**Background**

We sell toys online under our own brand and need a remote control humanoid robot for children of six and up. It should stride, turn, dance and talk. Parcels get dropped, and a robot with a broken arm or a dead drive comes straight back, so it must survive both the courier and the child.

**Goals**

- 400 mm tall, with a clearly human build.
- Legs that stride, and arms that swing in time with them.
- At least 0.2 m/s when it travels straight at full speed.
- 40 minutes of play on one charge.
- Arms, hands and head that a child can pose and that stay as set. A forced limb must give way without breaking.
- It obeys its 2.4 GHz remote and a hand waved before the chest, and shows expression with lit eyes.
- It stays standing on a level floor, however the arms are posed.

**Constraints**

- 60,000 a year.
- No more than 1 kg. With the arms down, no more than 280 mm wide, and 150 mm deep at full stride, to suit the carton.
- Smooth indoor floors, with joints and crumbs up to 1.5 mm high.
- Charging through USB-C. The battery may be reached only with a tool; a small screwdriver comes in the box.
- Toy safety to EN 71-1 and EN IEC 62115.
- In its carton it must survive a drop of 0.8 m.
- A middle-priced toy: cost matters in every piece, but it must not feel flimsy.
- The maker is a plastics moulding shop with hand assembly. A mould may have one side slide at most, and the line has screwdrivers and small hand presses, no welding equipment.

**Design reasoning**

**Why the feet never lift**

True walking is the first thing to price. With the feet about 90 mm apart, standing on one of them means holding a 1 kg body 45 mm off centre: 9.8 N × 0.045 m = 0.44 N m at one ankle. That takes several strong geared actuators with feedback, and a robot that falls when a child touches it. One driven base under both feet is cheap, but then the legs are dead.

So each foot becomes a small powered truck. Both running together slide the robot along, unequal speeds turn it, and running in turn makes the thighs swing.

Bringing 1 kg to 0.2 m/s in 0.1 s takes 2 N, and I allow 0.5 N for drag. A size 130 brushed motor gives 0.9 mN m at 9,000 rpm. Three spur stages, 10:36, 10:36 and 10:34, make 44:1. At 63 % efficiency that is 25 mN m at the axle, or 2.1 N a foot on 24 mm wheels. A worm would save gears, but it locks, and a child who pushes the robot would strip it.

The gears are acetal, module 0.5, and the two middle ones are identical. I limit each motor to 0.74 A, which gives 39 mN m at the axle. The last mesh then carries 39 / 8.5 = 4.6 N on a 2.5 mm face, about 18 N/mm² in the small gear's teeth, which acetal takes easily. The limit also protects the supply: two stalled motors would draw 2.8 A, and the cell's plug is good for only 2 A.

The motor lies across the foot, which is 66 mm wide. The same drive serves left and right. Two wheels with soft tyres sit under the toe and a free roller under the heel, 64.5 mm apart.

**Keeping the body upright**

A leg with a free hip and knee folds up. In each thigh I put a link as long as the thigh, 56 mm between pivots, set 15 mm ahead of the hip and knee and 11 mm below them. This parallelogram keeps torso and foot parallel. At ±10° each foot moves 9.7 mm either way and the body sinks only 0.85 mm. The link's upper eye stands in a slot of the thigh, and the slot's ends stop the stride.

That still lets both thighs lean the same way. A rocker in the pelvis, resting on a ball of each hip crank, forces one leg back as the other goes forward. A foot pushing at the current limit gives 39 / 12 = 3.2 N, so 3.2 N × 56 mm = 0.18 N m at the hip and about 11 N on a ball 17 mm out. Acetal cranks and rocker are enough.

The harder case is a child who holds the feet and pushes the head with 10 N, 268 mm above the knees. The rocker's balls then see 10 × 56 / 2 / 17 = 16 N each, still little. At the end of the stride one link's lever shrinks to 13 mm, so with half of the moment it sees 10 × 268 / 2 / 13 = 103 N. In its 8 × 4 mm section, bent 3.9 mm round a screw pillar, that makes about 13 N/mm²; glass-filled nylon keeps it stiff. The shaft that carries both links is loaded 15 mm outside the pelvis: 103 × 15 / 6.3 mm³ = 245 N/mm². Hence a hardened steel shaft of 4 mm. A second one, 70 mm long, runs through both hip cranks, because the 1.8 mm pelvis wall alone can't stop a leg from tilting sideways.

**Arms that children will force**

Motors in the shoulders would add two drives and put wires through joints that turn all round. Instead a rod from each hip crank rocks a lever in the shoulder. Radii of 20 and 15 mm turn 10° of thigh into about 13° of arm, against the leg of the same side.

Coupled rigidly, 10 N on a fist 150 mm out would put 1.5 N m into the lever and 100 N into the rod. So a ring with 24 teeth, pressed on by a 22 N spring, couples arm and lever. It should click round at about 0.2 N m, which leaves 13 N in the rod. A level arm needs about 0.1 kg × 9.8 × 80 mm = 0.08 N m, so the clutch holds it, in steps of 15°. Spread and elbow are plain pivots held by squeezed rubber rings, fitted dry. Wrist and neck have greased rings, since weight hardly turns them.

**Shells, boards and leads**

At 60,000 a year every shell is injection moulded in ABS, mostly 1.8 mm thick. Torso, head, arms and hands split mainly front from rear, with their screws behind. The upper arms, pelvis and legs split left from right, because their pivots are laid in along that axis; the leg screws hide on the inner side. Coloured trim on a seam has a forked tongue that snaps over a screw pillar or a thin pin, so it needs no screws of its own. The visor and ears are polycarbonate.

The main board, with the 2.4 GHz radio, sits behind the chest, and the gesture sensor below it: two infrared emitters and a receiver, in a black baffle. A driver lights 30 blue dots behind the visor. The speaker, charger board, switch and USB-C socket are in the back. The cell, 3.7 V and 0.45 Ah, lies behind a door with two captive screws.

The arms have no wires. Each motor's pair runs beside the pelvis and down through thigh and shin, in notches that are open to the seams, so it is laid in and never threaded.

**Building and repairing it**

The drives are closed first. Each leg is stacked on its outer shells, leads included, and screwed from the inner side. The pelvis closes over shafts, cranks, rocker and rods; then each leg goes on with one axial screw under its thigh pad. With the chest face down, the lower body, clutches and head are laid in, the leads plugged, and the back closed with six screws. The shoulders then close over their stubs. For repair, the back opens without touching the legs, and a leg comes off once its pad is prised away and its lead freed.

**Against the brief**

- **Height:** met, 400 mm.
- **Width and depth:** met, about 253 mm with the arms down and 127 mm at full stride.
- **Mass:** met, 880 g.
- **Speed:** 204 rpm on 24 mm wheels is 0.26 m/s with both feet running, so met at 3.7 V; a nearly empty cell is to be tested. Striding, with one foot at a time, gives only half of that.
- **Stride and arm swing:** met, ±10° and about ±13°.
- **Playing time:** to be tested. 1.67 Wh / 1.9 W = 0.88 h, or 53 minutes with the motors running half the time. A cell of 0.35 Ah, 6 mm thick, would give 41 and leave no reserve, so the bay takes one of 8 mm. At four fifths of its capacity it still gives 42 minutes, if the measured draw is no more than 1.9 W; a cell so old or cold that it gives less than about three quarters will miss the 40.
- **Floor:** to be tested. The soles clear it by 2.2 mm, but the gear cases hang lower, 1.6 mm up, and tyres that sink by 0.1 mm use up that reserve. So the cases must hang higher before release: wheels and rollers 1 mm larger across would lift them by 0.5 mm, but aren't in the model yet.
- **Standing:** missed with both arms level ahead. The toe wheels carry six tenths of the weight, so the centre of mass lies 26 mm behind their axle. Both arms level ahead move it about 0.2 × 80 / 0.88 = 18 mm forward. The leg pivots' play also lets the body pitch, by my estimate 3.5°. This is the design's weakest point, and tighter pivots would risk binding. Only 26 − 18 = 8 mm are left, and with the centre of mass about 190 mm up that pitch can take as much as 190 × tan 3.5° = 12 mm, which tips the robot onto its toes. So the drives must sit further forward, and the toes with them, because a screw pillar stands about 1 mm ahead of the wheels; how far has to be worked out, within the 150 − 127 = 23 mm that the depth allows, and it takes some grip from the toe wheels. No place in the foot makes up for a hard stop: at 2 m/s² it takes 190 × 2 / 9.8 = 39 mm, so the controller takes half a second over a stop from full speed, and as long over a start backwards, which tips it the same way. That is 0.26 / 0.5 = 0.52 m/s² and takes 10 mm, of the 26 − 12 = 14 mm that are left with the arms down. With both arms level ahead these 10 mm come on top, so the drives must move by at least 18 + 12 + 10 − 26 = 14 mm. Toward the heels there are 64.5 − 26 = 38.5 mm. Both arms level behind, the play and a start forwards in half a second would take 18 + 12 + 10 = 40 mm, so that start, and a stop from running backwards, must be spread over at least 0.6 s.
- **Poses:** to be tested; the clutch and the rings depend on friction. One raised arm also pulls at the legs through its rod, with about 1 N at each foot, and only the drag of the gears resists that.
- **Forced limbs:** missed at the ends of travel. Within their range the joints slip, but at the stops of hip, neck, elbow and spread nothing gives way, and the shells must take the force. Each of these joints needs a seat that snaps open before a shell breaks and presses shut again by hand; its release force has to be worked out and tested, and it will cost pieces and stiffness. Neither these seats nor the drives' new place is in the model that follows yet, and as each alters a mould, both hold up its release.
- **Remote, gestures and eyes:** to be tested, range above all.
- **USB-C and battery access:** met.
- **Toy safety and carton drop:** to be tested.
- **Moulds and line:** met for the moulds, as none has more than one side slide. Screws, snaps and press fits need no welding, but the hip cranks' bores are drilled and the motors' leads soldered, and both jobs have to be placed outside the line.
- **Cost:** not costed; moulds, pieces and assembly time have to be priced before release. The 78 screws are the price of shells that open for repair, and they weigh on labour.

design.py (build123d, millimetres) builds the pieces and their assembly, and ends with product, the parts list, where each made piece names the folder of its shop programs. Its other words: bodies: what moves as one, the first standing still; joins: how the copies of a body hold; joints: a tree, each at 0 in the pose drawn; stops: copies that meet at the end of a range; rolls: how it runs on the floor; cables: drawn only; order: each copy with the way it comes from, and how far; show: about six seconds of the product at work; along: threaded on before the wire is fixed; yearly: how many are made in a year; spec: the ratings, loads, sizes and flows of such a product; tools: tool points with their payload. Part 1 of 4:

FILE: design.py
"""32, a walking toy robot. Its left is +x and it faces -y.

A motor in each foot drives two wheels. When one foot runs ahead, the thighs swing; a link in each thigh keeps shin
and foot upright, a rocker keeps the legs opposed, and two rods swing the arms through toothed clutches.
Arms, hands and head are posed by hand.
"""

import math
from bisect import bisect
from functools import cache
from itertools import accumulate

from build123d import *


# ---------------------------------------------------------------- moulding rules
WALL, RIB = 1.8, 1.3
DRAFT, RIB_DRAFT, SHELL_DRAFT, SHUT_DRAFT = 1.0, 0.6, 2.5, 3
PLAY, SEAT = 0.25, 0.1  # across a running fit; under a trim piece
FAR, ARCH_STEPS, SKIN_STEPS = 450, 16, 18

# screw pillars: a tube with a well in one shell takes the tip of a boss of the other
SCREW, SMALL_SCREW = (2.6, 8), (2.2, 6.5)
WELL_D, TUBE_D, BOSS_D, PILOT_D, CLEAR_D, FLOOR, SPIGOT = 5.6, 8, 5.5, 2.05, 3, 1.8, 1.2
SMALL_BOSS_D, SMALL_PILOT_D, SMALL_CLEAR_D, SMALL_FLOOR = 4.6, 1.75, 2.6, 1.4
TONGUE_T, TONGUE_RIM, TONGUE_SLOT, EYE_D, EYE_PINCH, LEDGE = 2, 1.5, 5.3, 8.5, 0.9, 0.3  # a trim piece on a seam snaps over a pillar with a forked tongue

# ---------------------------------------------------------------- axes and pose
HIP_Z, KNEE_Z, SHOULDER_Z = 188, 132, 288
SPREAD_X, SPREAD_Z, UPPER_ARM, WRIST_X, WRIST_Z = 87, -8, 46, -2.5, -58.5
STRIDE, NECK_TURN, SPREAD_RANGE, ELBOW_RANGE = 10, 15, (4, 65), (0, 85)
LEFT, RIGHT = 1, -1
HIP_POSE = {LEFT: -5, RIGHT: 5}  # degrees forward
CLICK_POSE = {LEFT: -4, RIGHT: -20}
SPREAD_POSE = {LEFT: 5, RIGHT: 4}
ELBOW_POSE = {LEFT: 9, RIGHT: 58}

# ---------------------------------------------------------------- head
HEAD = tuple((z, -half, half, front, rear, 2.3) for z, half, front, rear in (
    (322, 17, 20, 15.5), (327, 21, 29, 18.5), (333, 24.5, 33, 21.5), (342, 27.3, 35.3, 24), (352, 28.5, 36.3, 26), (364, 28.5, 36.3, 27),
    (374, 27.7, 35.3, 26.5), (383, 24.8, 32.5, 24), (391, 19.3, 27, 19.5), (396, 12.3, 19.5, 13.5), (399, 5.5, 10, 6.5), (400, 2.5, 4, 2.5)))
CHIN_Z, VISOR_Y = 324.2, -16.5
VISOR = [(0, 360.5), (12, 368.5), (22, 370, 1), (25.4, 363.5, 3), (24.8, 354, 12), (17, 344, 20), (5, 337, 10)]
CREST = [(0, 358.6), (12.3, 368), (22.4, 371.3, 2), (23.4, 390, 14), (16, 398, 1.5), (13.5, 392, 6), (13.9, 381), (4, 375.7), (0, 375.7)]
CREST_BACK = -16
VISOR_RIM = [(0, 350), (22.7, 365), (22.8, 371), (24.2, 371), (27, 364, 3), (26.6, 353, 12), (18.5, 342.6, 20), (5.6, 335, 10)]
BROW, BROW_PLAN = [(0, 350), (12.6, 367), (15.8, 377), (15.8, 382.8), (13, 381), (0, 381)], [(0, -40.4), (10, -38, 30), (20, -30.5), (20, -15)]
BROW_LEVELS = [(356, -3), (365.5, 0), (376, -0.5), (385, -2.6)]
HORN = [(366, 17.3, -32.6), (374, 17.8, -33.3), (382, 17.8, -31.5), (389, 17.3, -27.7), (394, 16.5, -23.8), (399, 15.5, -18)]  # z, and x and y of its ridge
CHEEK = [(25.6, 350.5), (26.3, 344), (21.3, 330.5, 1), (14.8, 330, 1), (16.8, 339.5)]
CHEEK_SLATS = [[(17, 331.6), (20.6, 332), (21.8, 335), (17.7, 334.8)], [(17.9, 335.9), (22.2, 336), (23.3, 339), (18.6, 338.9)],
               [(19.2, 340), (23.7, 340), (24.7, 343), (21.6, 343)], [(22.4, 344), (25, 344), (24.9, 347.3)]]
CHIN = [(0, 328), (8.5, 331), (12.5, 338), (6, 335), (0, 334.3)]
JAW = [(-3, 339.5), (9.5, 340.5), (11, 349.6), (-3, 350.2)]  # depth from the seam, z
JAW_STRAP, TEMPLE, TEMPLE_LIFT = [(-3, 327.6), (7, 328.6), (8.8, 341), (-3, 341.5)], [(-3, 368.6), (14.5, 369.5), (14.5, 377.3), (-3, 378.5)], 2.5
KEEL = [(377.5, -0.1, 6.5), (382, 0.8, 6.5), (388, 1.2, 6), (393, 1.5, 5), (397, 2.1, 3.6), (399.8, 4, 1.8)]  # over the crown: z, how far it stands out on that level, half width
EAR_Y, EAR_Z, EAR_D, EAR_PIN_X, EAR_PIN_D = -5, 363, 25, 22, 3.6
HEAD_PILLARS = [(-11, 386, -16), (11, 386, -16), (0, 332, -17)]  # x, z, seat
CREST_SCREWS = [(-6, 371, -30), (6, 371, -30)]
EYE_Y, EYE_SCREWS, BOARD_T, MASK_T, MASK_LUG = -20.5, [(-14.5, 374.5), (14.5, 374.5)], 1.2, 2, 0.9
EYE_X, EYE_Z, DOT_PITCH, DOT_D, EYE_COLUMNS, EYE_ROWS = 4, 350.5, 3, 2, 5, 3  # each eye is a field of dots
EYE_LAMPS = sorted((s * (EYE_X + i * DOT_PITCH), EYE_Z + j * DOT_PITCH) for s in (-1, 1) for i in range(EYE_COLUMNS) for j in range(EYE_ROWS))
MASK_WINDOW, EYE_PLUG = (-11.5, 11.5, 359.5, 376.5), (0, 373.8)
EYE_BOARD = [(0, 343), (14, 343, 2), (19, 350, 2), (19, 378.5, 2), (0, 378.5)]
EYE_RIB = (-0.5, 0.5, 335.5, 346.5)  # stands on the chin's pillar and backs the eye board, and so the visor
NECK_D, NECK_WAIST_D, NECK_STOP = 25, 19, 1.6

# ---------------------------------------------------------------- torso
TORSO = tuple((z, -half, half, front, rear, n) for z, half, front, rear, n in (
    (212, 36, 30.5, 25, 2.3), (226, 36.3, 32, 26, 2.3), (236, 37.5, 35, 27.5, 2.4), (245, 39.5, 38, 29, 2.5), (255, 45, 40.5, 30, 2.6), (262, 50.5, 42, 31, 2.6),
    (271, 57.5, 43, 31.5, 2.6), (281, 60.3, 43, 31.5, 2.6), (292, 60.5, 41, 31, 2.6), (301, 59.5, 37.5, 29, 2.6), (308, 55, 31.5, 26, 2.6),
    (313, 46.5, 25.5, 22, 2.5), (317, 34, 19, 17, 2.4), (319, 24, 13, 12, 2.3)))
WAIST_Z, SIDE_X, DECK_Z, COLLAR_X, COLLAR_Z = 225.2, 56, 313, 26.8, 323.8
SADDLE = [(0, DECK_Z), (13.5, DECK_Z), (21, 315.8), (COLLAR_X + 0.2, 316.6), (COLLAR_X + 0.2, 330)]
COLLAR = [(0, -25.5), (11, -25.5, 8), (COLLAR_X, -12, 10), (COLLAR_X, 11, 10), (12, 21.5, 8), (0, 21.5)]
BAND = [(0, 248.7), (12, 247.1), (15.4, 247.1), (17.2, 248), (21, 251.5), (36, 265.3), (54.6, 280.3), (54.6, 303), (50.3, 307.5), (50.3, 284.6), (29.6, 276.7, 2), (20, 280), (0, 280)]
BELLY = [(0, 217.8), (12.5, 217.8, 6), (26.6, WAIST_Z + 0.1), (38, WAIST_Z + 0.1), (38, 238), (29, 245, 14), (21.2, 251.2), (17.3, 247.6), (15.5, 246.8), (12, 246.8), (0, 248.4)]
BELLY_BULGE = [(0, 214), (13, 214), (26.5, 224.6), (17, 234.2, 16), (7, 237, 16)]
TRIM_BED = [(0, 220), (38.3, 220), (38.3, 238.2), (29.3, 245.2, 14), (21.4, 251.5), (36.2, 265.1), (54.9, 280.1), (54.9, 303.2), (50, 308.1), (50, 284.8), (29.6, 277, 2), (20, 280.3), (0, 280.3)]
BREAST = [(0, 279), (20, 279), (28.8, 276), (38.8, 299), (33.7, 308), (17, 309.5), (11, 304.6), (0, 303.4)]
FLANK = {-1: [(-3, 245.6), (12, 246.5), (16, 250), (25, 260.3), (35.5, 266.6), (33.5, 275), (25, 281), (-3, 281.5)],  # front and rear: depth from the seam, z
         1: [(-3, 245.6), (12, 246.5), (16, 250), (22, 266), (16, 280.5), (-3, 281.5)]}
YOKE = [(0, -3), (51, -3), (49, 7), (0, 9)]  # a ridge along the shoulders: x, depth
BELLY_SIDE = [(-16.5, 210), (-17, 226), (-20.5, 235), (-27, 243.3), (-10, 262), (20, 262), (20, 210)]  # y, z: where the belly panel ends
BED, TORSO_WALL = 0.8, 2.1
CHEST_SLATS = [[(42.6, z + 4.4), (46.8, z + 2.8), (47, z), (42.8, z + 1.6)] for z in (294.5, 299, 303.5)]
SENSOR_PAD = [(0, 248.9), (12, 247.3), (15.4, 247.3), (17.2, 248.8, 1.5), (13.5, 260), (0, 260)]
DISC_Z, RING_D, DISC_D, DISC_SEAT = 279.3, 44, 23.6, -42
SENSOR_Z, SENSOR_PITCH, SENSOR_D, SENSOR_Y, SENSOR_SCREW_X, BAFFLE_T, RECEIVER = 253.5, 10.5, 7, -29, 21, 1, (4.3, 3, 3.4)
MIC_Z, MIC_D, MIC_T, MIC_Y = 307, 6, 2.7, -25.3
TORSO_PILLARS = [(s * x, z, seat) for s in (-1, 1) for x, z, seat in ((27, 234, -14), (40, 303, -17), (21, 305, -21))]
BAND_SCREWS, BELLY_SCREWS = [(-35, 271.5, -31), (35, 271.5, -31)], [(-14, 238, -27.5), (14, 238, -27.5)]
MAIN_Y, MAIN_BOARD = -23, (-30, 30, 263.5, 300.5)
MAIN_SCREWS = [(x, z) for x in (-26.5, 26.5) for z in (267, 297)]
PACK_Y, BAY, DOOR, DOOR_T = 34.5, (-23.5, 23.5, 253.3, 274.7), (-25.5, 25.5, 247, 281), 1.6
DOOR_SCREWS, DOOR_SCREW, DOOR_NECK = [(17, 250.2), (-17, 277.8)], (2.6, 12), (1.9, 5.9)  # waisted, so that they stay in the door
CELL, CELL_X, FOAM_T, CELL_PAD = (37, 20.5, 8), 4.7, 3, 2  # the foam, free and squeezed
BAY_Y, WELL_Y, WELL_X, DOOR_Z = PACK_Y - DOOR_T - CELL[2] - CELL_PAD, 19.2, -9.5, (BAY[2] + BAY[3]) / 2  # the floors under the cell and round its plug
CHARGER_Y, CHARGER_BOARD, CHARGER_SCREWS = 14, (-21, 21, 232.5, 268), [(-9.5, 249), (9.5, 249), (-4, 264.5), (17, 264)]
PANEL_Y, PANEL_Z, USB_X, SWITCH_X, LAMP_X = 22, 238.5, -9.5, 11, 1
MAIN_PLUGS = {"supply": (4.3, 268.6), "left motor": (20.5, 267.8), "right motor": (13.3, 267.8), "sensor": (-8.5, 267.3), "speaker": (-24.5, 281), "microphone": (-19, 296.3), "eyes": (19, 296.3)}
CHARGER_PLUGS, SENSOR_PLUG, PLUG_HIGH, CELL_PLUG = {"cell": (-17.3, 263), "supply": (10.5, 257.7)}, (0, 247.5), 5, (-2.8, 1.7, 3.95, 6)  # JST PH: its sides, half length and height
SPEAKER_D, SPEAKER_T, SPEAKER_Z, SPEAKER_Y, SPEAKER_SCREW_X, WASHER_T = 28, 4.5, 293, 22.5, 16.6, 0.8
GASKET_T, GASKET_SEAT = 1, 0.7  # free and squeezed

# ---------------------------------------------------------------- belt
BELT = ((200, -43, 43, 33.6, 29, 2.3), (215, -40.3, 40.3, 33.4, 28.2, 2.3), (230, -37.6, 37.6, 33.2, 27.4, 2.3))
BELT_Z, PELVIS_X, PELVIS_NECK, PELVIS_TOP = 205.3, 20, 21, 230
BELT_PILLARS = [(-29.5, 214.5, -5), (29.5, 214.5, -5)]
PELVIS = [(-33.2, 215), (-33.2, 167.5, 32.5), (28, 167.5, 27), (28, 215)]
BUCKLE = [(10.2, 211.4, 1), (13.7, 206.5, 1), (13.7, 199, 1), (8.3, 194.5, 1), (7.1, 180, 1)]
PELVIS_PILLARS = [(-19, 195, -9), (12.3, 179.6, -9), (-13, 218, -9)]  # y, z, seat
LINK_Y, LINK_DROP, LINK_PIN_D, LINK_W, LINK_T, LINK_EYE_D = -15, 11, 3, 8, 4, 7.4
WIRE_X, WIRE_Y, WIRE_SWING = 22.5, -8.6, 4.2  # a motor's leads rise beside the pelvis, in notches that are open to the seams
SLEEVE_D, CRANK_START, CRANK_X, CRANK_T, CRANK_END, HEX = 12, 4, 11.5, 3, 48.5, 9
HIP_SHAFT_D, HIP_SHAFT_L, LINK_SHAFT_L, HIP_BORE_D = 4, 70, 80, 4.1
CLOSE = 0.15  # across the pivots that hold the body upright
BALL_D, BALL_R, CRANK_R, LEVER_R, ROD_SLANT = 4, 17, 20, 15, 19
ROD_PIN_D, ROD_T, ROD_RIB, ROD_EYE_D, ROCKER_PIN_D = 4.5, 2.6, 4, 8.5, 5.5
LEVER_X, LEVER_T, LEVER_D, BEARING_X, STUB_D, STUB_END = 38, 3, 16.5, 44.6, 13, 22
KEY_W, KEY_ROOT, KEY_TIP = 2, 2.8, 3.7  # the four keys on which the clutch ring slides
CLUTCH_D, CLUTCH_BORE, CLUTCH_TEETH, TOOTH_H, CLUTCH_T = 19, 12, 24, 0.5, 3
SPRING_D, SPRING_WIRE, SPRING_FREE, CLUTCH_LIFT = 10.5, 1, 20, 1.6

# ---------------------------------------------------------------- arms, about the shoulder, spread, elbow and wrist axes
SHOULDER = tuple((z, x0, x1, depth, depth, n) for z, x0, x1, depth, n in (
    (-34, 72, 99.5, 11.5, 3.3), (-29, 67.5, 101.6, 14.5, 3.3), (-24, 62.5, 103, 17, 3.2), (-18, 55.5, 104, 19.5, 3.1), (-8, 49, 104.2, 21.7, 3), (2, 47, 102.5, 22.2, 2.9),
    (12, 48, 97.3, 21, 2.8), (19.5, 50.5, 89.6, 17.8, 2.7), (24, 53.5, 82, 13.8, 2.5), (26.8, 57.5, 73, 7.5, 2.3)))
ARM_X, ARMPIT_Z, STUB_NECK, STUB_ROOT, STUB_FLANGE, FLANGE_X, FLANGE_T = 56.5, -28.5, 16.3, 0.8, 24, 59.3, 2.6
SHOULDER_DIP = [(50, 21), (59.5, 19), (63.5, 7), (73, 4.3, 25), (84, -2, 25), (92, -11.5, 25), (95.5, -22, 25), (97, -33), (50, -33)]
CAP_TILT, CAP_PILLAR, SPREAD_SEAT = 45, (81, 13, -8), -9.8
BAR_X, BAR_Y, BARREL_D, BARREL_X, KNUCKLE_X = 13.5, 8.5, 18.5, 24, 8
ELBOW_PILLAR, UPPER_ARM_PILLAR, UPPER_ARM_PEG, PEG_D = (0, -UPPER_ARM, -KNUCKLE_X - 2), (0, -11.5, -5), (0, -28), 3
SPREAD_GAP, SPREAD_RIB_Z, SPREAD_RIB_T = 1.4, 4.5, 1.1  # the friction ring's room, and the two ribs in the upper arm that bear its load
FOREARM = tuple((z, x0, x1, depth, depth, 2.7) for z, x0, x1, depth in (
    (-82, -22.5, 21.5, 16.5), (-72, -24, 25.2, 18.8), (-62, -24.8, 27.3, 20), (-48, -24.5, 27.3, 20), (-32, -23.5, 26.8, 19.7), (-20, -23, 26, 19), (-10, -23, 23.7, 18), (0, -22.5, 21.5, 16.5)))
FOREARM_SIDE = [(-35, -12), (-20, -7.7), (13, -7), (16.5, -3), (19, -3), (23, -9), (35, -12), (35, -78), (24, -78), (16, -74), (5, -63.5), (-35, -63)]
CUFF, CUFF_HIGH = [(-26, -60), (-35, -57), (-35, -50), (35, -55), (35, -85), (-26, -85)], 2.2
SCOOP_X, SCOOP_Z, SCOOP_R, SCOOP_SLOPE = -22.9, -33, 110, 12  # a shallow hollow on the inner side
CUFF_TAB = [(-17, -54), (-10.6, -43.3), (9.6, -44.7), (18, -55.5)]
FOREARM_PILLARS, CUFF_PIN = [(17.5, -33, -5), (-14.5, -25, -5), (-16, -48, -5)], (20, -63)
SHANK_Y, SHANK_DECK, SHANK_END = 5, -14, -19
WRIST_D, WRIST_PEG_D, WRIST_FLANGE_D, HAND_PILLAR = 31, 14, 19, (0, -9.5, -4)
FIST = [(-11, -8), (-13, -19, 3), (-13.5, -28, 3), (-6.5, -37.5, 3), (9, -37.5, 3), (17.5, -29, 3), (17.5, -18, 3), (12, -8)]
FIST_CREASES = [((-16, -29.5), (-2, -25)), ((-7.5, -40), (-0.5, -27.5)), ((10, -40), (4, -27.5)), ((20, -30.3), (6, -24.5))]
FIST_THUMB = [([(1, -7), (10.5, -8), (12.5, -17), (8.5, -23.5), (0.5, -20)], -5, 16.6), ([(1.5, -17), (9, -21.5), (4, -28), (-4, -29), (-5, -23)], -5.5, 17.4)]
OPEN_HAND = [(12.5, -8), (16, -16, 4), (14.3, -27, 4), (4.3, -41, 4), (-6.7, -45.3, 2.8), (-9.3, -38.3, 2.8), (-4.2, -35), (-0.8, -31), (1.5, -22), (-1, -17.6), (-12.8, -17), (-12.8, -8)]
OPEN_CREASES = [((18, -17.5), (1.5, -18.5)), ((16.5, -28), (-1, -22.5)), ((5.5, -43), (-3.2, -31))]
OPEN_THUMB = [([(-5, -7.5), (-13.5, -7.5), (-17.5, -18), (-17.8, -27), (-10, -27.5), (-8, -19)], 1, 12.5), ([(-9.6, -25.5), (-17.5, -25), (-15.3, -36.3), (-10.3, -36.8)], 1.2, 12)]

# ---------------------------------------------------------------- legs; half widths count from the seam, which splays toward the foot
SEAM_X, SPLAY = 45.8, 2.4
THIGH = [(-30.3, 110), (-30.3, 160, 150), (-25, 204, 22), (17, 204, 15), (17, 172, 40), (8, 110)]  # y, z
THIGH_X, THIGH_HEM = 21.3, [(-40, 123.5), (-14, 131.7), (25, 149), (25, 215), (-40, 215)]
THIGH_FRONT = [(THIGH_X, 100), (62, 100), (59.5, 172, 150), (55.5, 194, 15), (41, 206), (26, 206), (THIGH_X, 199)]
THIGH_PAD = [(-10, 194, 4), (6.5, 194, 4), (9, 168, 4), (5, 161, 4), (-16, 150, 3), (-20.5, 154, 3), (-17, 178, 30)]
HOOK_Y, HOOK_Z, HOOK_GAP, HOOK_T, HOOK_X, BARB = (-11, -6), 166, 10, 1.1, 53.5, 0.6  # two hooks of the pad snap behind ribs of the thigh
THIGH_PILLARS = [(-21.5, 142, 9), (8, 163, 9), (-16, 191, 9)]
GUARD = [(0, -34, 149.5), (6, -33.5, 149), (7.3, -37.3, 138), (0, -37.8, 138), (8, -39.5, 124.5), (0, -40, 124.5), (10, -37, 119.4), (0, -37.5, 119.3), (14.5, -32, 124),
         (13.5, -31, 139), (0, -22, 153.3), (7, -22, 152), (14.3, -22, 140), (15.3, -22, 123.3), (11, -22, 118.9), (0, -22, 118.8)]
TONGUE_W, TONGUE_R, HUB_W, HUB_D, CHEEK_W, CHEEK_D, CAP_D, KNEE_SEAT = 10, 31, 17.6, 25, 21.4, 29, 24, 12
CHEEK_WEB, KNEE_NOTCH = [(-13, 128), (-13, 112), (10, 112), (11, 124)], [(-13.4, 150), (-13.4, 122), (-6, 113), (10.5, 113), (15, 121), (15, 150)]
KNEE_ARMOUR = ((0, -29, 114), (10.5, -28.5, 114), (0, -33.6, 106.5), (10.5, -33, 106.5), (0, -31.8, 90.3), (11, -31.2, 90), (21.3, -22.5, 113), (24.6, -20.6, 89.4), (21.8, -20.2, 86.3),
               (17, -20, 124), (21.6, -14, 126.6), (0, -14.5, 127.4), (0, -21, 124.8), (0, -21, 85.8), (0, 6, 86), (22, -3, 85), (26.5, -3, 89), (24, 5, 115), (0, 7, 115.6))
CALF = [(-10, 112), (-19, 86.4), (-2, 68.3, 30), (24.8, 62.8, 11), (24, 93, 58), (11.5, 114)]  # y, z
CALF_BEVEL, CALF_SIDE = [(-22, 5), (0, 4), (16, 3.2), (22.8, 0), (28.5, -4.8)], [(28.4, 58), (24.2, 89, 400), (20.7, 130)]
SHANK = (  # z, front, the side panel's front edge and its half width there, half width, rear
    (100, -30, -21.6, 21, 21.3, 22), (85, -28.2, -20.4, 21, 21.8, 23), (70, -26.8, -19, 20.8, 22.3, 25), (55, -27.3, -19, 20.3, 23.4, 29.3), (38, -29, -19.5, 20.2, 26.8, 37), (21, -30.5, -20, 21, 28.6, 42))
FOOT = (  # y, half width and height of the top edge and of the crease, half width at the sole; the foot is part of the shin shell, and the ankle is only a cap
    (-60, 13.6, 18.6, 19, 13.2, 19.6), (-35, 20.3, 30.2, 26, 23, 27.7), (-10, 24.6, 40, 28.9, 30.8, 31.2), (12, 25.4, 39, 29.4, 30.5, 31.6), (32, 23.6, 35, 27.6, 27.5, 30.3), (50, 16.5, 31, 20.5, 25, 23))
FOOT_SIDE = [(-57.6, 3), (-57.1, 13.5), (-55.3, 19.6), (-14, 39.5), (-5, 33.8), (26, 31.5), (43.8, 28.8, 3), (46.2, 3)]
SOLE_SIDE = [(-59, 2), (-58.7, 9), (-34, 9.4, 70), (-9, 17.2, 4), (9.5, 9.6, 19), (27, 16.6, 4), (47.6, 15.5, 2), (48, 2, 3)]
SOLE_RIM = 1.6
INSTEP = {20: [(0, -57.6), (8.1, -57), (14.8, -53.6), (21, -30), (27, -6)], 43: [(0, -38.8), (10.3, -38.1), (18.8, -28), (23.2, -17), (25.6, -6)],
          62: [(0, -28.9), (11, -28.2), (18.4, -23.2), (21.6, -19), (23.4, -6)]}  # by z: half width, y
INSTEP_SIDE = [(-54.3, 15), (-54, 22), (-49.5, 30), (-49, 60), (-27.5, 59), (-19.5, 51.5), (-12.8, 40.5), (-12.3, 15)]
SHIN_PILLARS = [(-45, 12.6, 15), (-12, 94, 13), (17, 55, 13)]
ANKLE_Y, ANKLE_Z, ANKLE_W, ANKLE_CAP_W = 9.5, 29, 27.8, 35.4

# ---------------------------------------------------------------- foot drive
MODULE, PINION_Z, WHEEL_Z, OUTPUT_Z, SHIFT, BACKLASH = 0.5, 10, 36, 34, 0.3, 0.14
GEAR_T, PINION_T, GEAR_PIN_D, MOTOR_PINION_L, BORE_FLOOR = 2.5, 3.5, 2, 6, 0.8
AXLE_D, AXLE_END_D, AXLE_L, AXLE_COLLAR_D, AXLE_COLLAR_T, AXLE_CHAMFER, AXLE_GRIP, GEAR_HUB_L = 3, 2.5, 38, 4.5, 1.2, 0.3, 0.08, 7
WHEEL_D, RIM_D, TYRE_GRIP, WHEEL_T, WHEEL_W, ROLLER_D, ROLLER_W, ROLLER_Y = 24, 19, 0.6, 8, 12.2, 14, 9, 37
DRIVE_X, AXLE_Y, CASE_W, CASE_LID, CASE_WALL = 44.6, -27.5, 12, 10.5, 1.4  # the driven wheels lead, and carry six tenths of the weight
MOTOR_W, MOTOR_L, MOTOR_CAP_L, MOTOR_SHAFT_L, MOTOR_BOSS_D, MOTOR_TAG, MOTOR_SLEEVE = 1.9, 25, 2, 9.5, 6, (8.6, 4, -23.2), 18  # size 130; a tag's place from the middle of its face
CASE_SCREWS, CASE_SPIGOT_D, CASE_SPIGOT_W, LEAD_FORK = [(18.5, 11.5), (-11, 34.8)], 7.4, 15.5, (13.2, 28)
RISE = (HIP_Z - KNEE_Z) * (1 - math.cos(math.radians(HIP_POSE[LEFT])))


# ---------------------------------------------------------------- modelling tools
def spot(axis, u, v, w):
    """The point at w along an axis; u and v are the two other coordinates, in the order x, y, z."""
    return Vector({"X": (w, u, v), "Y": (u, w, v), "Z": (u, v, w)}[axis])


def lean(length, degrees=DRAFT):
    return abs(length) * math.tan(math.radians(degrees))


def polar(radius, degrees, centre=(0, 0)):
    return centre[0] + radius * math.cos(math.radians(degrees)), centre[1] + radius * math.sin(math.radians(degrees))


def both(half):
    """A symmetric outline from its right half."""
    return [*half, *((-p[0], *p[1:]) for p in reversed(half) if p[0])]


def rect(u0, u1, v0, v1, r=0):
    return [(u0, v0, r), (u1, v0, r), (u1, v1, r), (u0, v1, r)]


def grown(outline, by):
    """An outline of corners (u, v) or (u, v, radius), moved outward."""
    points = [Vector(*p[:2]) for p in outline]
    hand = math.copysign(1, sum(a.cross(b).Z for a, b in zip(points, points[1:] + points[:1])))
    moved = []
    for k, p in enumerate(points):
        a, b = (p - points[k - 1]).normalized(), (points[(k + 1) % len(points)] - p).normalized()
        corner = p + (a + b).cross(Vector(0, 0, hand)) * (by / (1 + a.dot(b)))
        radius = outline[k][2] if len(outline[k]) > 2 else 0
        moved.append((corner.X, corner.Y, radius and max(radius + by * math.copysign(1, a.cross(b).Z * hand), 0.2)))
    return moved


def contour(points, radii):
    """A closed wire through points, its corners rounded."""
    edges, ends = [], []
    for k, (p, r) in enumerate(zip(points, radii)):
        a, b = (points[k - 1] - p).normalized(), (points[(k + 1) % len(points)] - p).normalized()
        half = math.radians(a.get_angle(b)) / 2
        ends.append((p + a * (r / math.tan(half)), p + b * (r / math.tan(half))))
        edges.append([Edge.make_three_point_arc(ends[k][0], p + (a + b).normalized() * (r / math.sin(half) - r), ends[k][1])] if r else [])
    return Wire([e for k in range(len(points)) for e in (*edges[k], Edge.make_line(ends[k][1], ends[(k + 1) % len(points)][0]))])


def tiers(axis, outline, levels):
    """An outline carried along an axis through levels (place, growth)."""
    rings = [(w, grown(outline, by)) for w, by in levels]
    return Solid.make_loft([contour([spot(axis, u, v, w) for u, v, _ in ring], [p[2] for p in ring]) for w, ring in rings], ruled=True)


def prism(axis, outline, start, end, draft=DRAFT):
    """A drafted extrusion: true to the outline at start, narrower at end."""
    return tiers(axis, outline, [(start, 0), (end, -math.copysign(lean(end - start, abs(draft)), draft))])


def turned(axis, at, profile):
    """A revolved profile of (diameter, place) or (diameter, place, corner radius), closed along the axis unless it closes itself."""
    closed = profile[:-1] if profile[0] == profile[-1] else [(0, profile[0][1]), *profile, (0, profile[-1][1])]
    section = Face(contour([spot(axis, at[0] + p[0] / 2, at[1], p[1]) for p in closed], [p[2] if len(p) > 2 else 0 for p in closed]))
    return Solid.revolve(section, 360, Axis(spot(axis, *at, 0), spot(axis, 0, 0, 1)))


def post(axis, at, d, start, end, draft=DRAFT):
    """A drafted pin or hole: d across at start, narrower at end."""
    return turned(axis, at, [(d, start), (d - 2 * math.copysign(lean(end - start, abs(draft)), draft), end)])


def block(x0, x1, y0, y1, z0, z1):
    return Solid.make_box(abs(x1 - x0), abs(y1 - y0), abs(z1 - z0), Plane((min(x0, x1), min(y0, y1), min(z0, z1))))


def beyond(axis, place, way, far=FAR):
    """All that lies on one side of a flat parting."""
    a, b = spot(axis, -far, -far, place), spot(axis, far, far, way * far)
    return block(a.X, b.X, a.Y, b.Y, a.Z, b.Z)


def sides(outline, inner, outer=70):
    """An outline (y, z) carried out through both flanks."""
    return Compound([prism("X", outline, s * inner, s * outer, 0) for s in (LEFT, RIGHT)])


def overrun(axis, place, way):
    """Stock past the parting, for pillars that reach into the other shell."""
    return beyond(axis, place, way, FAR - 30)


def eased(rows, z):
    """The row at height z, on curves that pass through the rows and never overshoot them."""
    rates = [[(v - u) / (b[0] - a[0]) for u, v in zip(a, b)] for a, b in zip(rows, rows[1:])]
    slopes = [rates[0], *([2 * p * q / (p + q) if p * q > 0 else 0 for p, q in zip(a, b)] for a, b in zip(rates, rates[1:])), rates[-1]]
    k = min(max(bisect([r[0] for r in rows], z) - 1, 0), len(rows) - 2)
    h = rows[k + 1][0] - rows[k][0]
    t = (z - rows[k][0]) / h
    return [(1 + 2 * t) * (1 - t) ** 2 * a + t * (1 - t) ** 2 * h * p + t * t * (3 - 2 * t) * b + t * t * (t - 1) * h * q for a, b, p, q in zip(rows[k], rows[k + 1], slopes[k], slopes[k + 1])]


def arch(x0, x1, depth, n):
    """Points at even steps round half a section. n: 2 is an ellipse, 3 full, 5 nearly square."""
    turns = [k * math.pi / 120 for k in range(121)]
    fine = [((x0 + x1) / 2 + ((x1 - x0) / 2 - lean(depth, SHELL_DRAFT) * rise) * math.copysign(abs(math.cos(t)) ** (2 / n), math.cos(t)), depth * rise)
            for t in turns for rise in [round(math.sin(t), 12) ** (2 / n)]]
    run = [0, *accumulate(math.dist(a, b) for a, b in zip(fine, fine[1:]))]
    steps = [(min(bisect(run, s := run[-1] * k / ARCH_STEPS), 120) - 1, s) for k in range(ARCH_STEPS + 1)]
    return [tuple(a + (b - a) * (s - run[i]) / (run[i + 1] - run[i]) for a, b in zip(fine[i], fine[i + 1])) for i, s in steps]


@cache
def skin(rows, side, out=0.0):
    """A sculpted body, out mm above its true surface: whole (side 0), or its front (-1) or rear (1) half, which runs on a little past y = 0.
    rows: (z, x from, x to, depth in front, depth behind, fullness)."""
    fine = [eased(rows, rows[0][0] + (rows[-1][0] - rows[0][0]) * k / 200) for k in range(201)]
    run = [0, *accumulate(math.hypot(b[0] - a[0], max(abs(v - u) for u, v in zip(a[1:5], b[1:5]))) for a, b in zip(fine, fine[1:]))]
    around, sections = 2 * ARCH_STEPS, []
    for k in range(SKIN_STEPS + 1):
        i = min(bisect(run, s := run[-1] * k / SKIN_STEPS), 200) - 1
        z = fine[i][0] + (fine[i + 1][0] - fine[i][0]) * (s - run[i]) / (run[i + 1] - run[i])
        under, here, over = ([*(Vector(x, y, r[0]) for x, y in arch(r[1], r[2], r[4], r[5])), *(Vector(x, -y, r[0]) for x, y in arch(r[1], r[2], r[3], r[5])[-2:0:-1])]
                             for r in (eased(rows, z + step) for step in (-0.5, 0, 0.5)))
        normals = [(here[(j + 1) % around] - here[j - 1]).cross(over[j] - under[j]).normalized() for j in range(around)]
        lift = sum(n.Z for n in normals) / around
        ring = [p + Vector(0, 0, out * lift) + Vector(n.X, n.Y) * (out * (1 - lift * n.Z) / (1 - n.Z ** 2)) for p, n in zip(here, normals)]
        if side:
            points = ring[:ARCH_STEPS + 1] if side > 0 else [ring[0], *ring[:ARCH_STEPS - 1:-1]]
            points = [2 * points[0] - points[1], *points, 2 * points[-1] - points[-2]]
            curve = Edge.make_spline(points, parameters=list(range(len(points))))
            sections.append(Wire([curve, Edge.make_line(points[-1], points[0])]))
        else:
            first = ARCH_STEPS // 2
            sections.append(Wire([Edge.make_spline(ring[first:] + ring[:first], periodic=True, parameters=list(range(around + 1)))]))
    return Solid.make_loft(sections)


def skin_depth(rows, side, x, z):
    """How far a skin lies in front of its seam, or behind it."""
    _, x0, x1, front, rear, n = eased(rows, z)
    return (rear if side > 0 else front) * max(1 - abs((2 * x - x0 - x1) / (x1 - x0)) ** n, 0) ** (1 / n)


def bevelled(rows, side, outline, start, middle):
    """An outline carried out through a skin, with a flank that slopes where it passes middle mm above it: inward for a boss, outward for a dip."""
    def fine(ring):
        """Straight edges are divided, so that they follow the skin."""
        return [(a[0] + (b[0] - a[0]) * k / n, a[1] + (b[1] - a[1]) * k / n, a[2]) for a, b in zip(ring, ring[1:] + ring[:1]) for n in [1 if a[2] or b[2] else 3] for k in range(n)]

    level = lambda x, z: skin_depth(rows, side, x, z) + middle
    levels = [(2.5, lambda x, z: start), (2.4, lambda x, z: max(level(x, z) - 1.7, start + 1)), (-2.4, lambda x, z: max(level(x, z) + 1.7, start + 3)), (-2.8, lambda x, z: 55)]
    rings = [(fine(grown(outline, by * math.copysign(1, middle))), y) for by, y in levels]
    return Solid.make_loft([contour([Vector(x, side * y(x, z), z) for x, z, _ in ring], [p[2] for p in ring]) for ring, y in rings], ruled=True)


def facets(points, out=0.0):
    """The convex body round points, with every facet moved out by out."""
    body = ConvexPolyhedron(points, mode=Mode.PRIVATE).solid()
    planes = [Plane(face).offset(out) for face in body.faces()] if out else []
    if out > 0:
        box = body.bounding_box()
        body = block(box.min.X - 1, box.max.X + 1, box.min.Y - 1, box.max.Y + 1, box.min.Z - 1, box.max.Z + 1)
    for plane in planes:
        body = body.split(plane, keep=Keep.BOTTOM).solid()
    return body


def flip(outline):
    return [(-p[0], *p[1:]) for p in outline]


def bar(a, b, width):
    """The outline of a straight bar from a to b."""
    across = math.degrees(math.atan2(b[1] - a[1], b[0] - a[0])) + 90
    return [polar(width / 2, across, a), polar(-width / 2, across, a), polar(-width / 2, across, b), polar(width / 2, across, b)]


def arc_slot(axis, centre, at, swing, width, start, end):
    """The slot that a pin at `at` needs to swing both ways about centre."""
    radius, middle = math.dist(at, centre), math.degrees(math.atan2(at[1] - centre[1], at[0] - centre[0]))
    with BuildSketch(mode=Mode.PRIVATE) as slot:
        SlotArc(Edge.make_three_point_arc(*(polar(radius, middle + k * swing, centre) for k in (-1, 0, 1))), width)
    return Solid.extrude(Plane.YZ.offset(start) * slot.face(), spot(axis, 0, 0, end - start))


def cut(*shapes):
    add(shapes, mode=Mode.SUBTRACT)


def keep(shape):
    add(shape, mode=Mode.INTERSECT)


def wells(axis, way, pillars, floor=FLOOR):
    """The counterbores of screws whose heads lie toward way."""
    return [post(axis, (u, v), WELL_D, seat + way * floor, seat + way * 70, -RIB_DRAFT) for u, v, seat in pillars]


def tubes(axis, way, pillars):
    """The tubes round those counterbores, each with a socket for the other shell's boss."""
    profile = [(CLEAR_D, FLOOR + 0.5), (CLEAR_D, 0), (BOSS_D + 0.15, 0), (BOSS_D + 0.25, -SPIGOT), (TUBE_D, -SPIGOT), (TUBE_D + 2 * lean(70, RIB_DRAFT), 70)]
    return [turned(axis, (u, v), [(d, seat + way * w) for d, w in profile]) for u, v, seat in pillars]


def bosses(axis, way, pillars, small=False, length=30):
    """Bosses for screws that come from way, cored down to the wall."""
    outer, pilot = (SMALL_BOSS_D, SMALL_PILOT_D) if small else (BOSS_D, PILOT_D)
    profile = [(pilot - 2 * lean(length - 1, RIB_DRAFT), length - 1), (pilot, 0), (outer, 0), (outer + 2 * lean(length, RIB_DRAFT), length)]
    return [turned(axis, (u, v), [(d, seat - way * w) for d, w in profile]) for u, v, seat in pillars]


def sockets(screws):
    """In a front shell, the cups that take a trim piece's bosses: the cup's plastic, and the hole in it."""
    cup = [(SMALL_CLEAR_D, -0.5), (SMALL_CLEAR_D, SMALL_FLOOR), (7.2, SMALL_FLOOR), (7.7, -20)]
    return ([turned("Y", (x, z), [(d, y + w) for d, w in cup]) for x, z, y in screws],
            [post("Y", (x, z), SMALL_BOSS_D + 0.2, y, y - 20, -RIB_DRAFT) for x, z, y in screws])


def tongue(pull, pin, eye, way, d=EYE_D):
    """The forked tongue of a trim piece that is drawn along pull toward way, and the core pin for its eye. eye: a point on the pin's axis."""
    rim, mouth = d / 2 + TONGUE_RIM, (d - EYE_PINCH) / 2
    section = lambda thick, wide: rect(*(c + s * (thick if name == pin else wide) for name, c in zip("XYZ", eye) if name != pull for s in (-1, 1)))
    along, across, barb = eye["XYZ".index(pull)], eye["XYZ".index(pin)], LEDGE * d + 0.6
    plate = prism(pull, section(TONGUE_T / 2 - 0.1, rim), along - way * (barb + 1.6), along + way * 40, -RIB_DRAFT)
    gap = tiers(pull, section(TONGUE_T, mouth), [(along - way * (barb + 2), 1.2), (along - way * barb, 0), (along, -0.03)])
    corners = [(-LEDGE * d - 0.1, -d / 2, 0), (TONGUE_SLOT, -d / 2, 0.4 * d), (TONGUE_SLOT, d / 2, 0.4 * d), (-LEDGE * d - 0.1, d / 2, 0)]
    opening = [(*(c + (way * a if name == pull else b) for name, c in zip("XYZ", eye) if name != pin), r) for a, b, r in corners]
    return plate.cut(gap), tiers(pin, opening, [(across - 1.5, 0), (across + 80, lean(80, RIB_DRAFT))])


def catch(pin, seam, side, eye, toward, d=EYE_D):
    """Two square shoulders on a pillar, for the barbs of such a tongue."""
    heel = polar(-LEDGE * d, toward, eye)
    outline = [polar(0.4 * d, toward + 90, eye), polar(d / 2 - 0.05, toward + 90, heel), polar(d / 2 - 0.05, toward - 90, heel), polar(0.4 * d, toward - 90, eye)]
    return prism(pin, outline, seam - side * 1.5, seam + side * 40, -RIB_DRAFT)


def pin_web(eye, toward):
    """In a rear shell, ties a thin pin to the wall that its tongue comes through."""
    return prism("Y", bar(eye, polar(10, toward, eye), RIB), TONGUE_T / 2 + 0.4, 30, -RIB_DRAFT)


def tongue_slot(pin, seam, side, eye, toward, reach, d=EYE_D):
    """The notch in a shell's rim that such a tongue passes."""
    return prism(pin, bar(eye, polar(reach, toward, eye), d + 2 * TONGUE_RIM + 1.8), seam - side, seam + side * (TONGUE_T / 2 + 0.25), 3)


def moulding(outside, core, slide=None):
    """A moulded piece: its outside, less the steel of the mould's core and slide. These stay with it for the toolmaker."""
    outside, core = (getattr(shape, "part", shape) for shape in (outside, core))
    with BuildPart() as piece:
        add(outside)
        cut(core)
        if slide:
            cut(slide)
    piece.part.steel = outside, core, slide
    return piece.part


def mirrored(piece):
    """The same moulding for the other side of the robot."""
    other = mirror(piece, Plane.YZ)
    other.steel = tuple(shape and mirror(shape, Plane.YZ) for shape in piece.steel)
    return other


def two_sided(solid, axis, parting, bore, pins=(), way=-1):
    """A piece that the core surrounds: the core is all that is left of the steel from the parting toward way, with its pins."""
    with BuildPart() as core:
        add(beyond(axis, parting, way))
        cut(solid.part)
        add([bore, *pins])
    with BuildPart() as piece:
        add(solid.part)
        cut(bore, *pins)
    piece.part.steel = solid.part, core.part, None
    return piece.part


# ---------------------------------------------------------------- head
def head_shell(side):
    """What both halves of the head have: helmet, keel, temple and jaw plates, the neck with its flange, and notches for the ears' tongues."""
    keel = [Wire.make_polygon([(x, side * y, z) for x, y in both([(0, skin_depth(HEAD, side, 0, z) + out), (half, skin_depth(HEAD, side, half, z) - 0.5), (half, -1)])]) for z, out, half in KEEL]
    with BuildPart() as outside:
        add(skin(HEAD, side))
        add(Solid.make_loft(keel))
        add([plate & sides([(side * y, z) for y, z in outline], 15) for plate, outline in
             ((skin(HEAD, side, 0.8), JAW), (skin(HEAD, side, 0.4), JAW_STRAP), (Pos(0, 0, TEMPLE_LIFT) * skin(HEAD, side), TEMPLE))])
        keep(prism("Y", rect(-40, 40, CHIN_Z, 399.7), 0, side * 45, RIB_DRAFT).fuse(beyond("Y", 0, -side)))
        add(turned("Z", (0, 0), [(NECK_D, CHIN_Z + 1), (NECK_D, DECK_Z + 0.25), (NECK_WAIST_D, DECK_Z + 0.1), (NECK_WAIST_D, DECK_Z - 2.2),
                                 (NECK_D, DECK_Z - 2.35), (NECK_D, DECK_Z - 4), (NECK_D - 12, DECK_Z - 4.3)]))
    with BuildPart() as core:
        add(skin(HEAD, side, -WALL))
        keep(prism("Y", rect(-40, 40, CHIN_Z + WALL, 410), 0, side * 45, RIB_DRAFT).fuse(beyond("Y", 0, -side)))
        add(turned("Z", (0, 0), [(NECK_D - 2 * WALL, CHIN_Z + 3), (NECK_D - 2 * WALL, DECK_Z + 2.2), (NECK_WAIST_D - 2 * WALL, DECK_Z + 2), (NECK_WAIST_D - 2 * WALL, DECK_Z - 30)]))
        add(beyond("Y", 0, -side))
        add([tongue_slot("Y", 0, side, (s * EAR_PIN_X, EAR_Z), 90 - s * 90, 10, EAR_PIN_D) for s in (LEFT, RIGHT)])
    return outside.part, core.part

def make_head_front():
    helmet, room = head_shell(-1)
    cups, holes = sockets(CREST_SCREWS)
    with BuildPart() as reliefs:
        add([prism("Y", outline, -8, -45, RIB_DRAFT) for outline in (CHEEK, flip(CHEEK))])
        cut(*(prism("Y", outline, -7, -46, -RIB_DRAFT) for slat in CHEEK_SLATS for outline in (slat, flip(slat))))
    with BuildPart() as outside:
        add(helmet)
        add(skin(HEAD, -1, 1.3) & reliefs.part)
        add([skin(HEAD, -1, high) & prism("Y", both(outline), -5, -45, RIB_DRAFT) for outline, high in ((VISOR_RIM, 0.7), (CHIN, 0.9))])
        cut(prism("Y", both(VISOR), VISOR_Y, -45, -RIB_DRAFT), *holes)
    with BuildPart() as core:
        add([room, prism("Y", both(VISOR), VISOR_Y, 1, -RIB_DRAFT)])  # the visor's corners slide in along this
        cut(*bosses("Y", 1, HEAD_PILLARS), *cups)
        cut(*bosses("Y", 1, [(x, z, EYE_Y - MASK_LUG) for x, z in EYE_SCREWS], small=True))
    return moulding(outside, core)


def make_head_rear():
    helmet, room = head_shell(1)
    stop = 90 - NECK_TURN - math.degrees(math.asin(NECK_STOP / (NECK_WAIST_D + 0.8)))
    with BuildPart() as outside:
        add(helmet)
        add(overrun("Y", -0.5, -1))
        cut(*wells("Y", 1, HEAD_PILLARS))
        cut(prism("Z", both([(0, NECK_WAIST_D / 2 + 0.05), polar(NECK_WAIST_D / 2 + 0.05, stop), polar(NECK_D, stop), (0, NECK_D)]), DECK_Z - 2.1, DECK_Z - 5, 0))  # for the stop
    with BuildPart() as core:
        add(room)
        cut(*tubes("Y", 1, HEAD_PILLARS), prism("Y", rect(*EYE_RIB), EYE_Y + BOARD_T + SEAT, 30, -RIB_DRAFT))
        for s in (LEFT, RIGHT):
            cut(post("Y", (s * EAR_PIN_X, EAR_Z), EAR_PIN_D - 0.3, -3, 30, -RIB_DRAFT), catch("Y", 0, 1, (s * EAR_PIN_X, EAR_Z), 90 - s * 90, EAR_PIN_D))
            cut(pin_web((s * EAR_PIN_X, EAR_Z), 90 - s * 90))
    return moulding(outside, core)


def make_visor():
    """A smoked pane that fills the window from inside, with a flange behind the wall."""
    with BuildPart() as outside:
        add(skin(HEAD, -1, -0.7) & prism("Y", grown(both(VISOR), -0.13), VISOR_Y + 2.5, -45, RIB_DRAFT))
        add(skin(HEAD, -1, -WALL - SEAT) & prism("Y", both([(0, 363), (11, 370), (27, 372), (27, 349), (17.5, 341.5), (5, 335.3)]), -9, -45, RIB_DRAFT))
    with BuildPart() as core:
        add(skin(HEAD, -1, -WALL - 1.4))
        add(beyond("Y", VISOR_Y + 2.5, 1))
    return moulding(outside, core)


def make_crest():
    """A faceted brow and two horns that follow the helmet."""
    horn = Solid.make_loft([Wire.make_polygon([(10, 0, z), (10, y + 2.5, z), (x, y, z), (25, y + 9, z), (25, 0, z)]) for z, x, y in HORN])
    with BuildPart() as outside:
        add(skin(HEAD, -1, 1.8))
        add([tiers("Z", both(BROW_PLAN), BROW_LEVELS) & prism("Y", both(BROW), -10, -45, RIB_DRAFT), horn, horn.mirror(Plane.YZ)])
        keep(prism("Y", both(CREST), -10, -45, RIB_DRAFT))
    with BuildPart() as core:
        add(skin(HEAD, -1, SEAT))
        add(beyond("Y", CREST_BACK, 1))
        cut(*bosses("Y", 1, CREST_SCREWS, small=True, length=8))
    return moulding(outside, core)


@cache
def make_left_ear():
    """A domed disc with an upright fin."""
    plate, eye = tongue("X", "Y", (EAR_PIN_X, 0, EAR_Z), 1, EAR_PIN_D)
    with BuildPart() as outside:
        add(turned("X", (EAR_Y, EAR_Z), [(EAR_D + 0.6, 18), (EAR_D, 30.5), (EAR_D - 2, 31.7), (19, 32), (17.5, 33.7), (9, 35.6, 16)]))
        add(tiers("X", [(-12, 371), (-12, 387.5, 2.2), (-6.8, 387.5, 2.2), (-2, 371)], [(28.4, 0), (31.6, -0.1), (32.6, -1)]))
        add(plate & beyond("X", 30, -1))
    with BuildPart() as core:
        add(beyond("X", 28.6, -1))  # a flat back
        add(turned("X", (EAR_Y, EAR_Z), [(21, 20), (20.6, 30), (15.5, 30.3), (14, 32.8), (6, 33.9)]))
        cut(plate)
    return moulding(outside, core, eye)


def make_right_ear():
    return mirrored(make_left_ear())


def make_eye_mask():
    """Lies on the eye board, parts its lamps, and holds the visor in its window with four pins."""
    with BuildPart() as outside:
        add(prism("Y", both(EYE_BOARD), EYE_Y, EYE_Y - MASK_T))
        add(skin(HEAD, -1, -WALL - 1.5) & Compound([post("Y", at, 3, EYE_Y - 1, -40) for at in ((-6, 345.5), (6, 345.5), (-14, 363), (14, 363))]))
        cut(*(post("Y", at, DOT_D, EYE_Y + 1, EYE_Y - 3, 0) for at in EYE_LAMPS), prism("Y", rect(*MASK_WINDOW, 1), EYE_Y + 1, EYE_Y - 3, 0))
        cut(*(post("Y", at, SMALL_CLEAR_D, EYE_Y + 1, EYE_Y - 3, 0) for at in EYE_SCREWS), prism("Y", rect(-25, 25, EYE_SCREWS[0][1] - 3, 385), EYE_Y - MASK_LUG, EYE_Y - 3, -DRAFT))
    return moulding(outside, beyond("Y", EYE_Y, 1))


# ---------------------------------------------------------------- torso
def torso_outline(inset):
    """Seen from the front: the floor at the waist, the flat shoulder faces and the saddle for the collar."""
    return grown(both([(0, WAIST_Z), (SIDE_X, WAIST_Z), (SIDE_X, 330), *SADDLE[::-1]]), -inset)


def wire_notch(z):
    """In a front shell's floor at z, for the motors' leads beside the pelvis."""
    return prism("Y", rect(-WIRE_X - 2.2, WIRE_X + 2.2, z - 3, z + 4), 1, WIRE_Y - 2.9, SHUT_DRAFT)


def torso_shell(side):
    """What both halves of the torso have: flank plates, shoulder ridges, the notches for neck, pelvis and levers, and the levers' bearing ribs."""
    with BuildPart() as outside:
        add(skin(TORSO, side))
        add(skin(TORSO, side, 1) & sides([(side * y, z) for y, z in FLANK[side]], 22))
        add(skin(TORSO, side, 0.9) & prism("Z", [(x, side * y) for x, y in both(YOKE)], 305, 330, 0))
        keep(tiers("Y", torso_outline(0), [(-side * 15, lean(15, RIB_DRAFT)), (side * 55, -lean(55, RIB_DRAFT))]))
    with BuildPart() as core:
        add(skin(TORSO, side, -TORSO_WALL))
        keep(tiers("Y", torso_outline(WALL), [(-side * 15, lean(15, RIB_DRAFT)), (side * 55, -lean(55, RIB_DRAFT))]))
        cut(*(prism("Y", rect(s * BEARING_X, s * (BEARING_X + WALL), 275, 300), -side, side * 50, -RIB_DRAFT) for s in (LEFT, RIGHT)))
        add(beyond("Y", 0, -side))
        add(post("X", (0, SHOULDER_Z), LEVER_D + PLAY, -100, 100, 0))
        add(post("Z", (0, 0), NECK_WAIST_D + PLAY, DECK_Z - 6, DECK_Z + 40, 0))
        add(prism("Y", rect(-PELVIS_X - 1.2, PELVIS_X + 1.2, WAIST_Z - 3, WAIST_Z + 4), -side, side * (PELVIS_NECK - 2.3), SHUT_DRAFT))
    return outside.part, core.part


def make_torso_front():
    shell, room = torso_shell(-1)
    cups, holes = sockets(BAND_SCREWS + BELLY_SCREWS)
    with BuildPart() as outside:
        add(shell)
        add(skin(TORSO, -1, 1.1) & bevelled(TORSO, -1, both(BREAST), 10, 0.5))
        cut(prism("Y", both(TRIM_BED), -9, -50, -RIB_DRAFT).cut(skin(TORSO, -1, -BED), prism("X", grown(BELLY_SIDE, -0.2), -70, 70, 0)))
        cut(Compound([prism("Y", outline, -9, -50, -RIB_DRAFT) for slat in CHEST_SLATS for outline in (slat, flip(slat))]).cut(skin(TORSO, -1, -0.6)))
        cut(post("Y", (0, DISC_Z), RING_D + 0.4, -30, -50, -DRAFT).cut(skin(TORSO, -1, -BED - 0.05)))
        add(post("Y", (0, DISC_Z), DISC_D + 3, -36, DISC_SEAT))
        cut(post("Y", (0, DISC_Z), DISC_D + 4, DISC_SEAT, -50))
        cut(*holes, *(post("Y", (k * SENSOR_PITCH, SENSOR_Z), SENSOR_D + 0.6, -30, -50, -DRAFT) for k in (-1, 0, 1)))
        cut(post("Y", (0, MIC_Z), 2, MIC_Y + 0.5, -50, -DRAFT))
    with BuildPart() as core:
        add([room, wire_notch(WAIST_Z)])
        cut(*bosses("Y", 1, TORSO_PILLARS), *cups, post("Y", (0, DISC_Z), RING_D, DISC_SEAT + WALL, -50, -DRAFT))
        cut(*bosses("Y", 1, [*((x, z, MAIN_Y) for x, z in MAIN_SCREWS), *((s * SENSOR_SCREW_X, SENSOR_Z, SENSOR_Y) for s in (LEFT, RIGHT))], small=True, length=22))
        cut(turned("Y", (0, MIC_Z), [(MIC_D + 0.1, MIC_Y), (MIC_D + 0.15, MIC_Y + MIC_T - 0.4), (MIC_D + 0.5, MIC_Y + MIC_T), (MIC_D + 2.4, MIC_Y + MIC_T), (MIC_D + 2.8, -45)]))
    return moulding(outside, core)


def make_torso_rear():
    """The back, with the cell's bay and a well beside it for the cell's plug, a panel for switch and socket, and the speaker's slots."""
    shell, room = torso_shell(1)
    pack, panel = grown(rect(*DOOR, 2), 2), rect(-18.5, 18.5, PANEL_Z - 5, PANEL_Z + 5, 2)
    fence, (plug_x, plug_z), seat = CELL_X - CELL[0] / 2 - 0.3, CHARGER_PLUGS["cell"], SPEAKER_Y + GASKET_SEAT
    well, waist, tip = rect(BAY[0] + 0.1, WELL_X, BAY[2] + 0.1, BAY[3] - 0.1, 0.9), PACK_Y - DOOR_NECK[1], PACK_Y - DOOR_SCREW[1]
    with BuildPart() as outside:
        add(shell)
        add(prism("Y", pack, PACK_Y, 15, -4))
        add(overrun("Y", -0.5, -1))
        cut(prism("Y", grown(rect(*DOOR, 2), 0.15), PACK_Y - DOOR_T, 40, -DRAFT), prism("Y", panel, PANEL_Y, 40, -3))
        cut(prism("Y", rect(*BAY, 1), BAY_Y, 40, -DRAFT))
        cut(prism("Y", well, BAY_Y + 0.1, WELL_Y))
        add([prism("Y", rect(fence - RIB, fence, z - 1.5, z + 1.5), WELL_Y - 0.5, BAY_Y + 2.5, RIB_DRAFT) for z in (BAY[2] + 0.5, BAY[3] - 0.5)])  # keep the cell off its plug
        cut(prism("Y", grown(rect(plug_x + CELL_PLUG[0], plug_x + CELL_PLUG[1], plug_z - CELL_PLUG[2], plug_z + CELL_PLUG[2], 0.2), 0.4), WELL_Y - 2, WELL_Y + 1, 0))
        cut(*wells("Y", 1, TORSO_PILLARS), *(turned("Y", at, [(CLEAR_D, PACK_Y), (CLEAR_D - 0.2, waist), (PILOT_D, waist - 0.4), (PILOT_D - 0.1, tip - 0.6)]) for at in DOOR_SCREWS))
        cut(*(prism("Y", rect(-half, half, SPEAKER_Z + z - 0.8, SPEAKER_Z + z + 0.8, 0.6), 20, 40, -RIB_DRAFT) for z, half in ((-8, 6), (-4, 9.5), (0, 10.5), (4, 9.5), (8, 6))))
        cut(prism("Y", rect(USB_X - 4.9, USB_X + 4.9, PANEL_Z - 2.4, PANEL_Z + 2.4, 1.2), 18, 30, 0), post("Y", (LAMP_X, PANEL_Z), 3.4, 18, 30, 0))
        cut(prism("Y", rect(SWITCH_X - 4.8, SWITCH_X + 4.8, PANEL_Z - 2.7, PANEL_Z + 2.7, 0.5), 18, 30, 0))
    with BuildPart() as core:
        add(room)
        add(prism("Y", grown(pack, -WALL), PACK_Y - DOOR_T - 1.6, 14, -4))
        cut(prism("Y", grown(rect(*DOOR, 2), 1.4), PACK_Y - DOOR_T - 1.6, 40, -DRAFT))
        cut(prism("Y", grown(rect(*BAY, 1), 1.5), BAY_Y - 1.5, 40, -DRAFT), prism("Y", grown(well, 1.4), WELL_Y - 1.5, BAY_Y, -DRAFT), prism("Y", grown(panel, 1.5), PANEL_Y - 1.5, 40, -3))
        cut(*tubes("Y", 1, TORSO_PILLARS), *(post("Y", at, BOSS_D, tip - 2, 40, -DRAFT) for at in DOOR_SCREWS))
        cut(*bosses("Y", -1, [*((x, z, CHARGER_Y + BOARD_T) for x, z in CHARGER_SCREWS), *((s * SPEAKER_SCREW_X, SPEAKER_Z, SPEAKER_Y - 2) for s in (LEFT, RIGHT))], small=True, length=18))
        cut(*(prism("Y", rect(x - 1.8, x + 1.8, z + 1.2, BAY[2]), BAY_Y - 1.4, 40, -DRAFT) for x, z in CHARGER_SCREWS[:2]))  # webs from the lower bosses to the bay
        cut(prism("Y", rect(-NECK_STOP / 2, NECK_STOP / 2, DECK_Z - 4.2, DECK_Z - 1), NECK_WAIST_D / 2 + 0.4, 40, -RIB_DRAFT))  # the neck's stop
        cut(turned("Y", (0, SPEAKER_Z), [(SPEAKER_D - 3.2, 40), (SPEAKER_D - 2.8, seat), (SPEAKER_D + 0.2, seat), (SPEAKER_D + 0.3, SPEAKER_Y - 1.8), (SPEAKER_D + 2.4, SPEAKER_Y - 1.8),
                                         (SPEAKER_D + 2.8, 40), (SPEAKER_D - 3.2, 40)]))
    return moulding(outside, core)


def make_collar():
    """A cap in the torso's saddle; its tube squeezes the neck's friction ring."""
    with BuildPart() as outside:
        add(tiers("Z", both(COLLAR), [(DECK_Z - 1, 0), (319.5, -0.3), (COLLAR_Z, -4.5)]))
    with BuildPart() as core:
        add(tiers("Z", grown(both(COLLAR), -1.6), [(DECK_Z - 1, 0), (318.8, -0.3), (COLLAR_Z - 1.6, -3.7)]))
        cut(post("Z", (0, 0), NECK_D + 4.8, DECK_Z - 2, COLLAR_Z + 1, -DRAFT))
        add(turned("Z", (0, 0), [(NECK_D + 2.5, DECK_Z - 1), (NECK_D + 2.5, DECK_Z + 2), (NECK_D + 0.7, DECK_Z + 2), (NECK_D + 0.4, COLLAR_Z + 1)]))
        add(prism("Y", both([(0, 280), (60, 280), (60, SADDLE[3][1]), *SADDLE[3::-1]]), -60, 60, 0))
    return moulding(outside, core)


def make_chest_band():
    with BuildPart() as outside:
        add(skin(TORSO, -1, 0.6) & prism("Y", both(BAND), -9, -50, RIB_DRAFT))
        add(tiers("Y", both(SENSOR_PAD), [(-30, 0), (-41.8, -0.2), (-42.6, -1)]))
        add(turned("Y", (0, DISC_Z), [(RING_D, -30), (RING_D - 0.5, -42.6), (RING_D - 2, -43.9), (34, -46.3), (DISC_D + 4, -47.2), (DISC_D + 0.3, -45.8)]))
        cut(*(post("Y", (k * SENSOR_PITCH, SENSOR_Z), SENSOR_D + 0.3, -30, -50, -RIB_DRAFT) for k in (-1, 0, 1)))
    with BuildPart() as core:
        add(skin(TORSO, -1, SEAT - BED))
        add(turned("Y", (0, DISC_Z), [(RING_D - 4, -30), (RING_D - 4.5, -42.2), (DISC_D + 4, DISC_SEAT - 1.5), (DISC_D + 0.35, DISC_SEAT - 1.5), (DISC_D + 0.2, -48)]))
        add(beyond("Y", -10, 1))
        cut(*bosses("Y", 1, BAND_SCREWS, small=True, length=10))
    return moulding(outside, core)
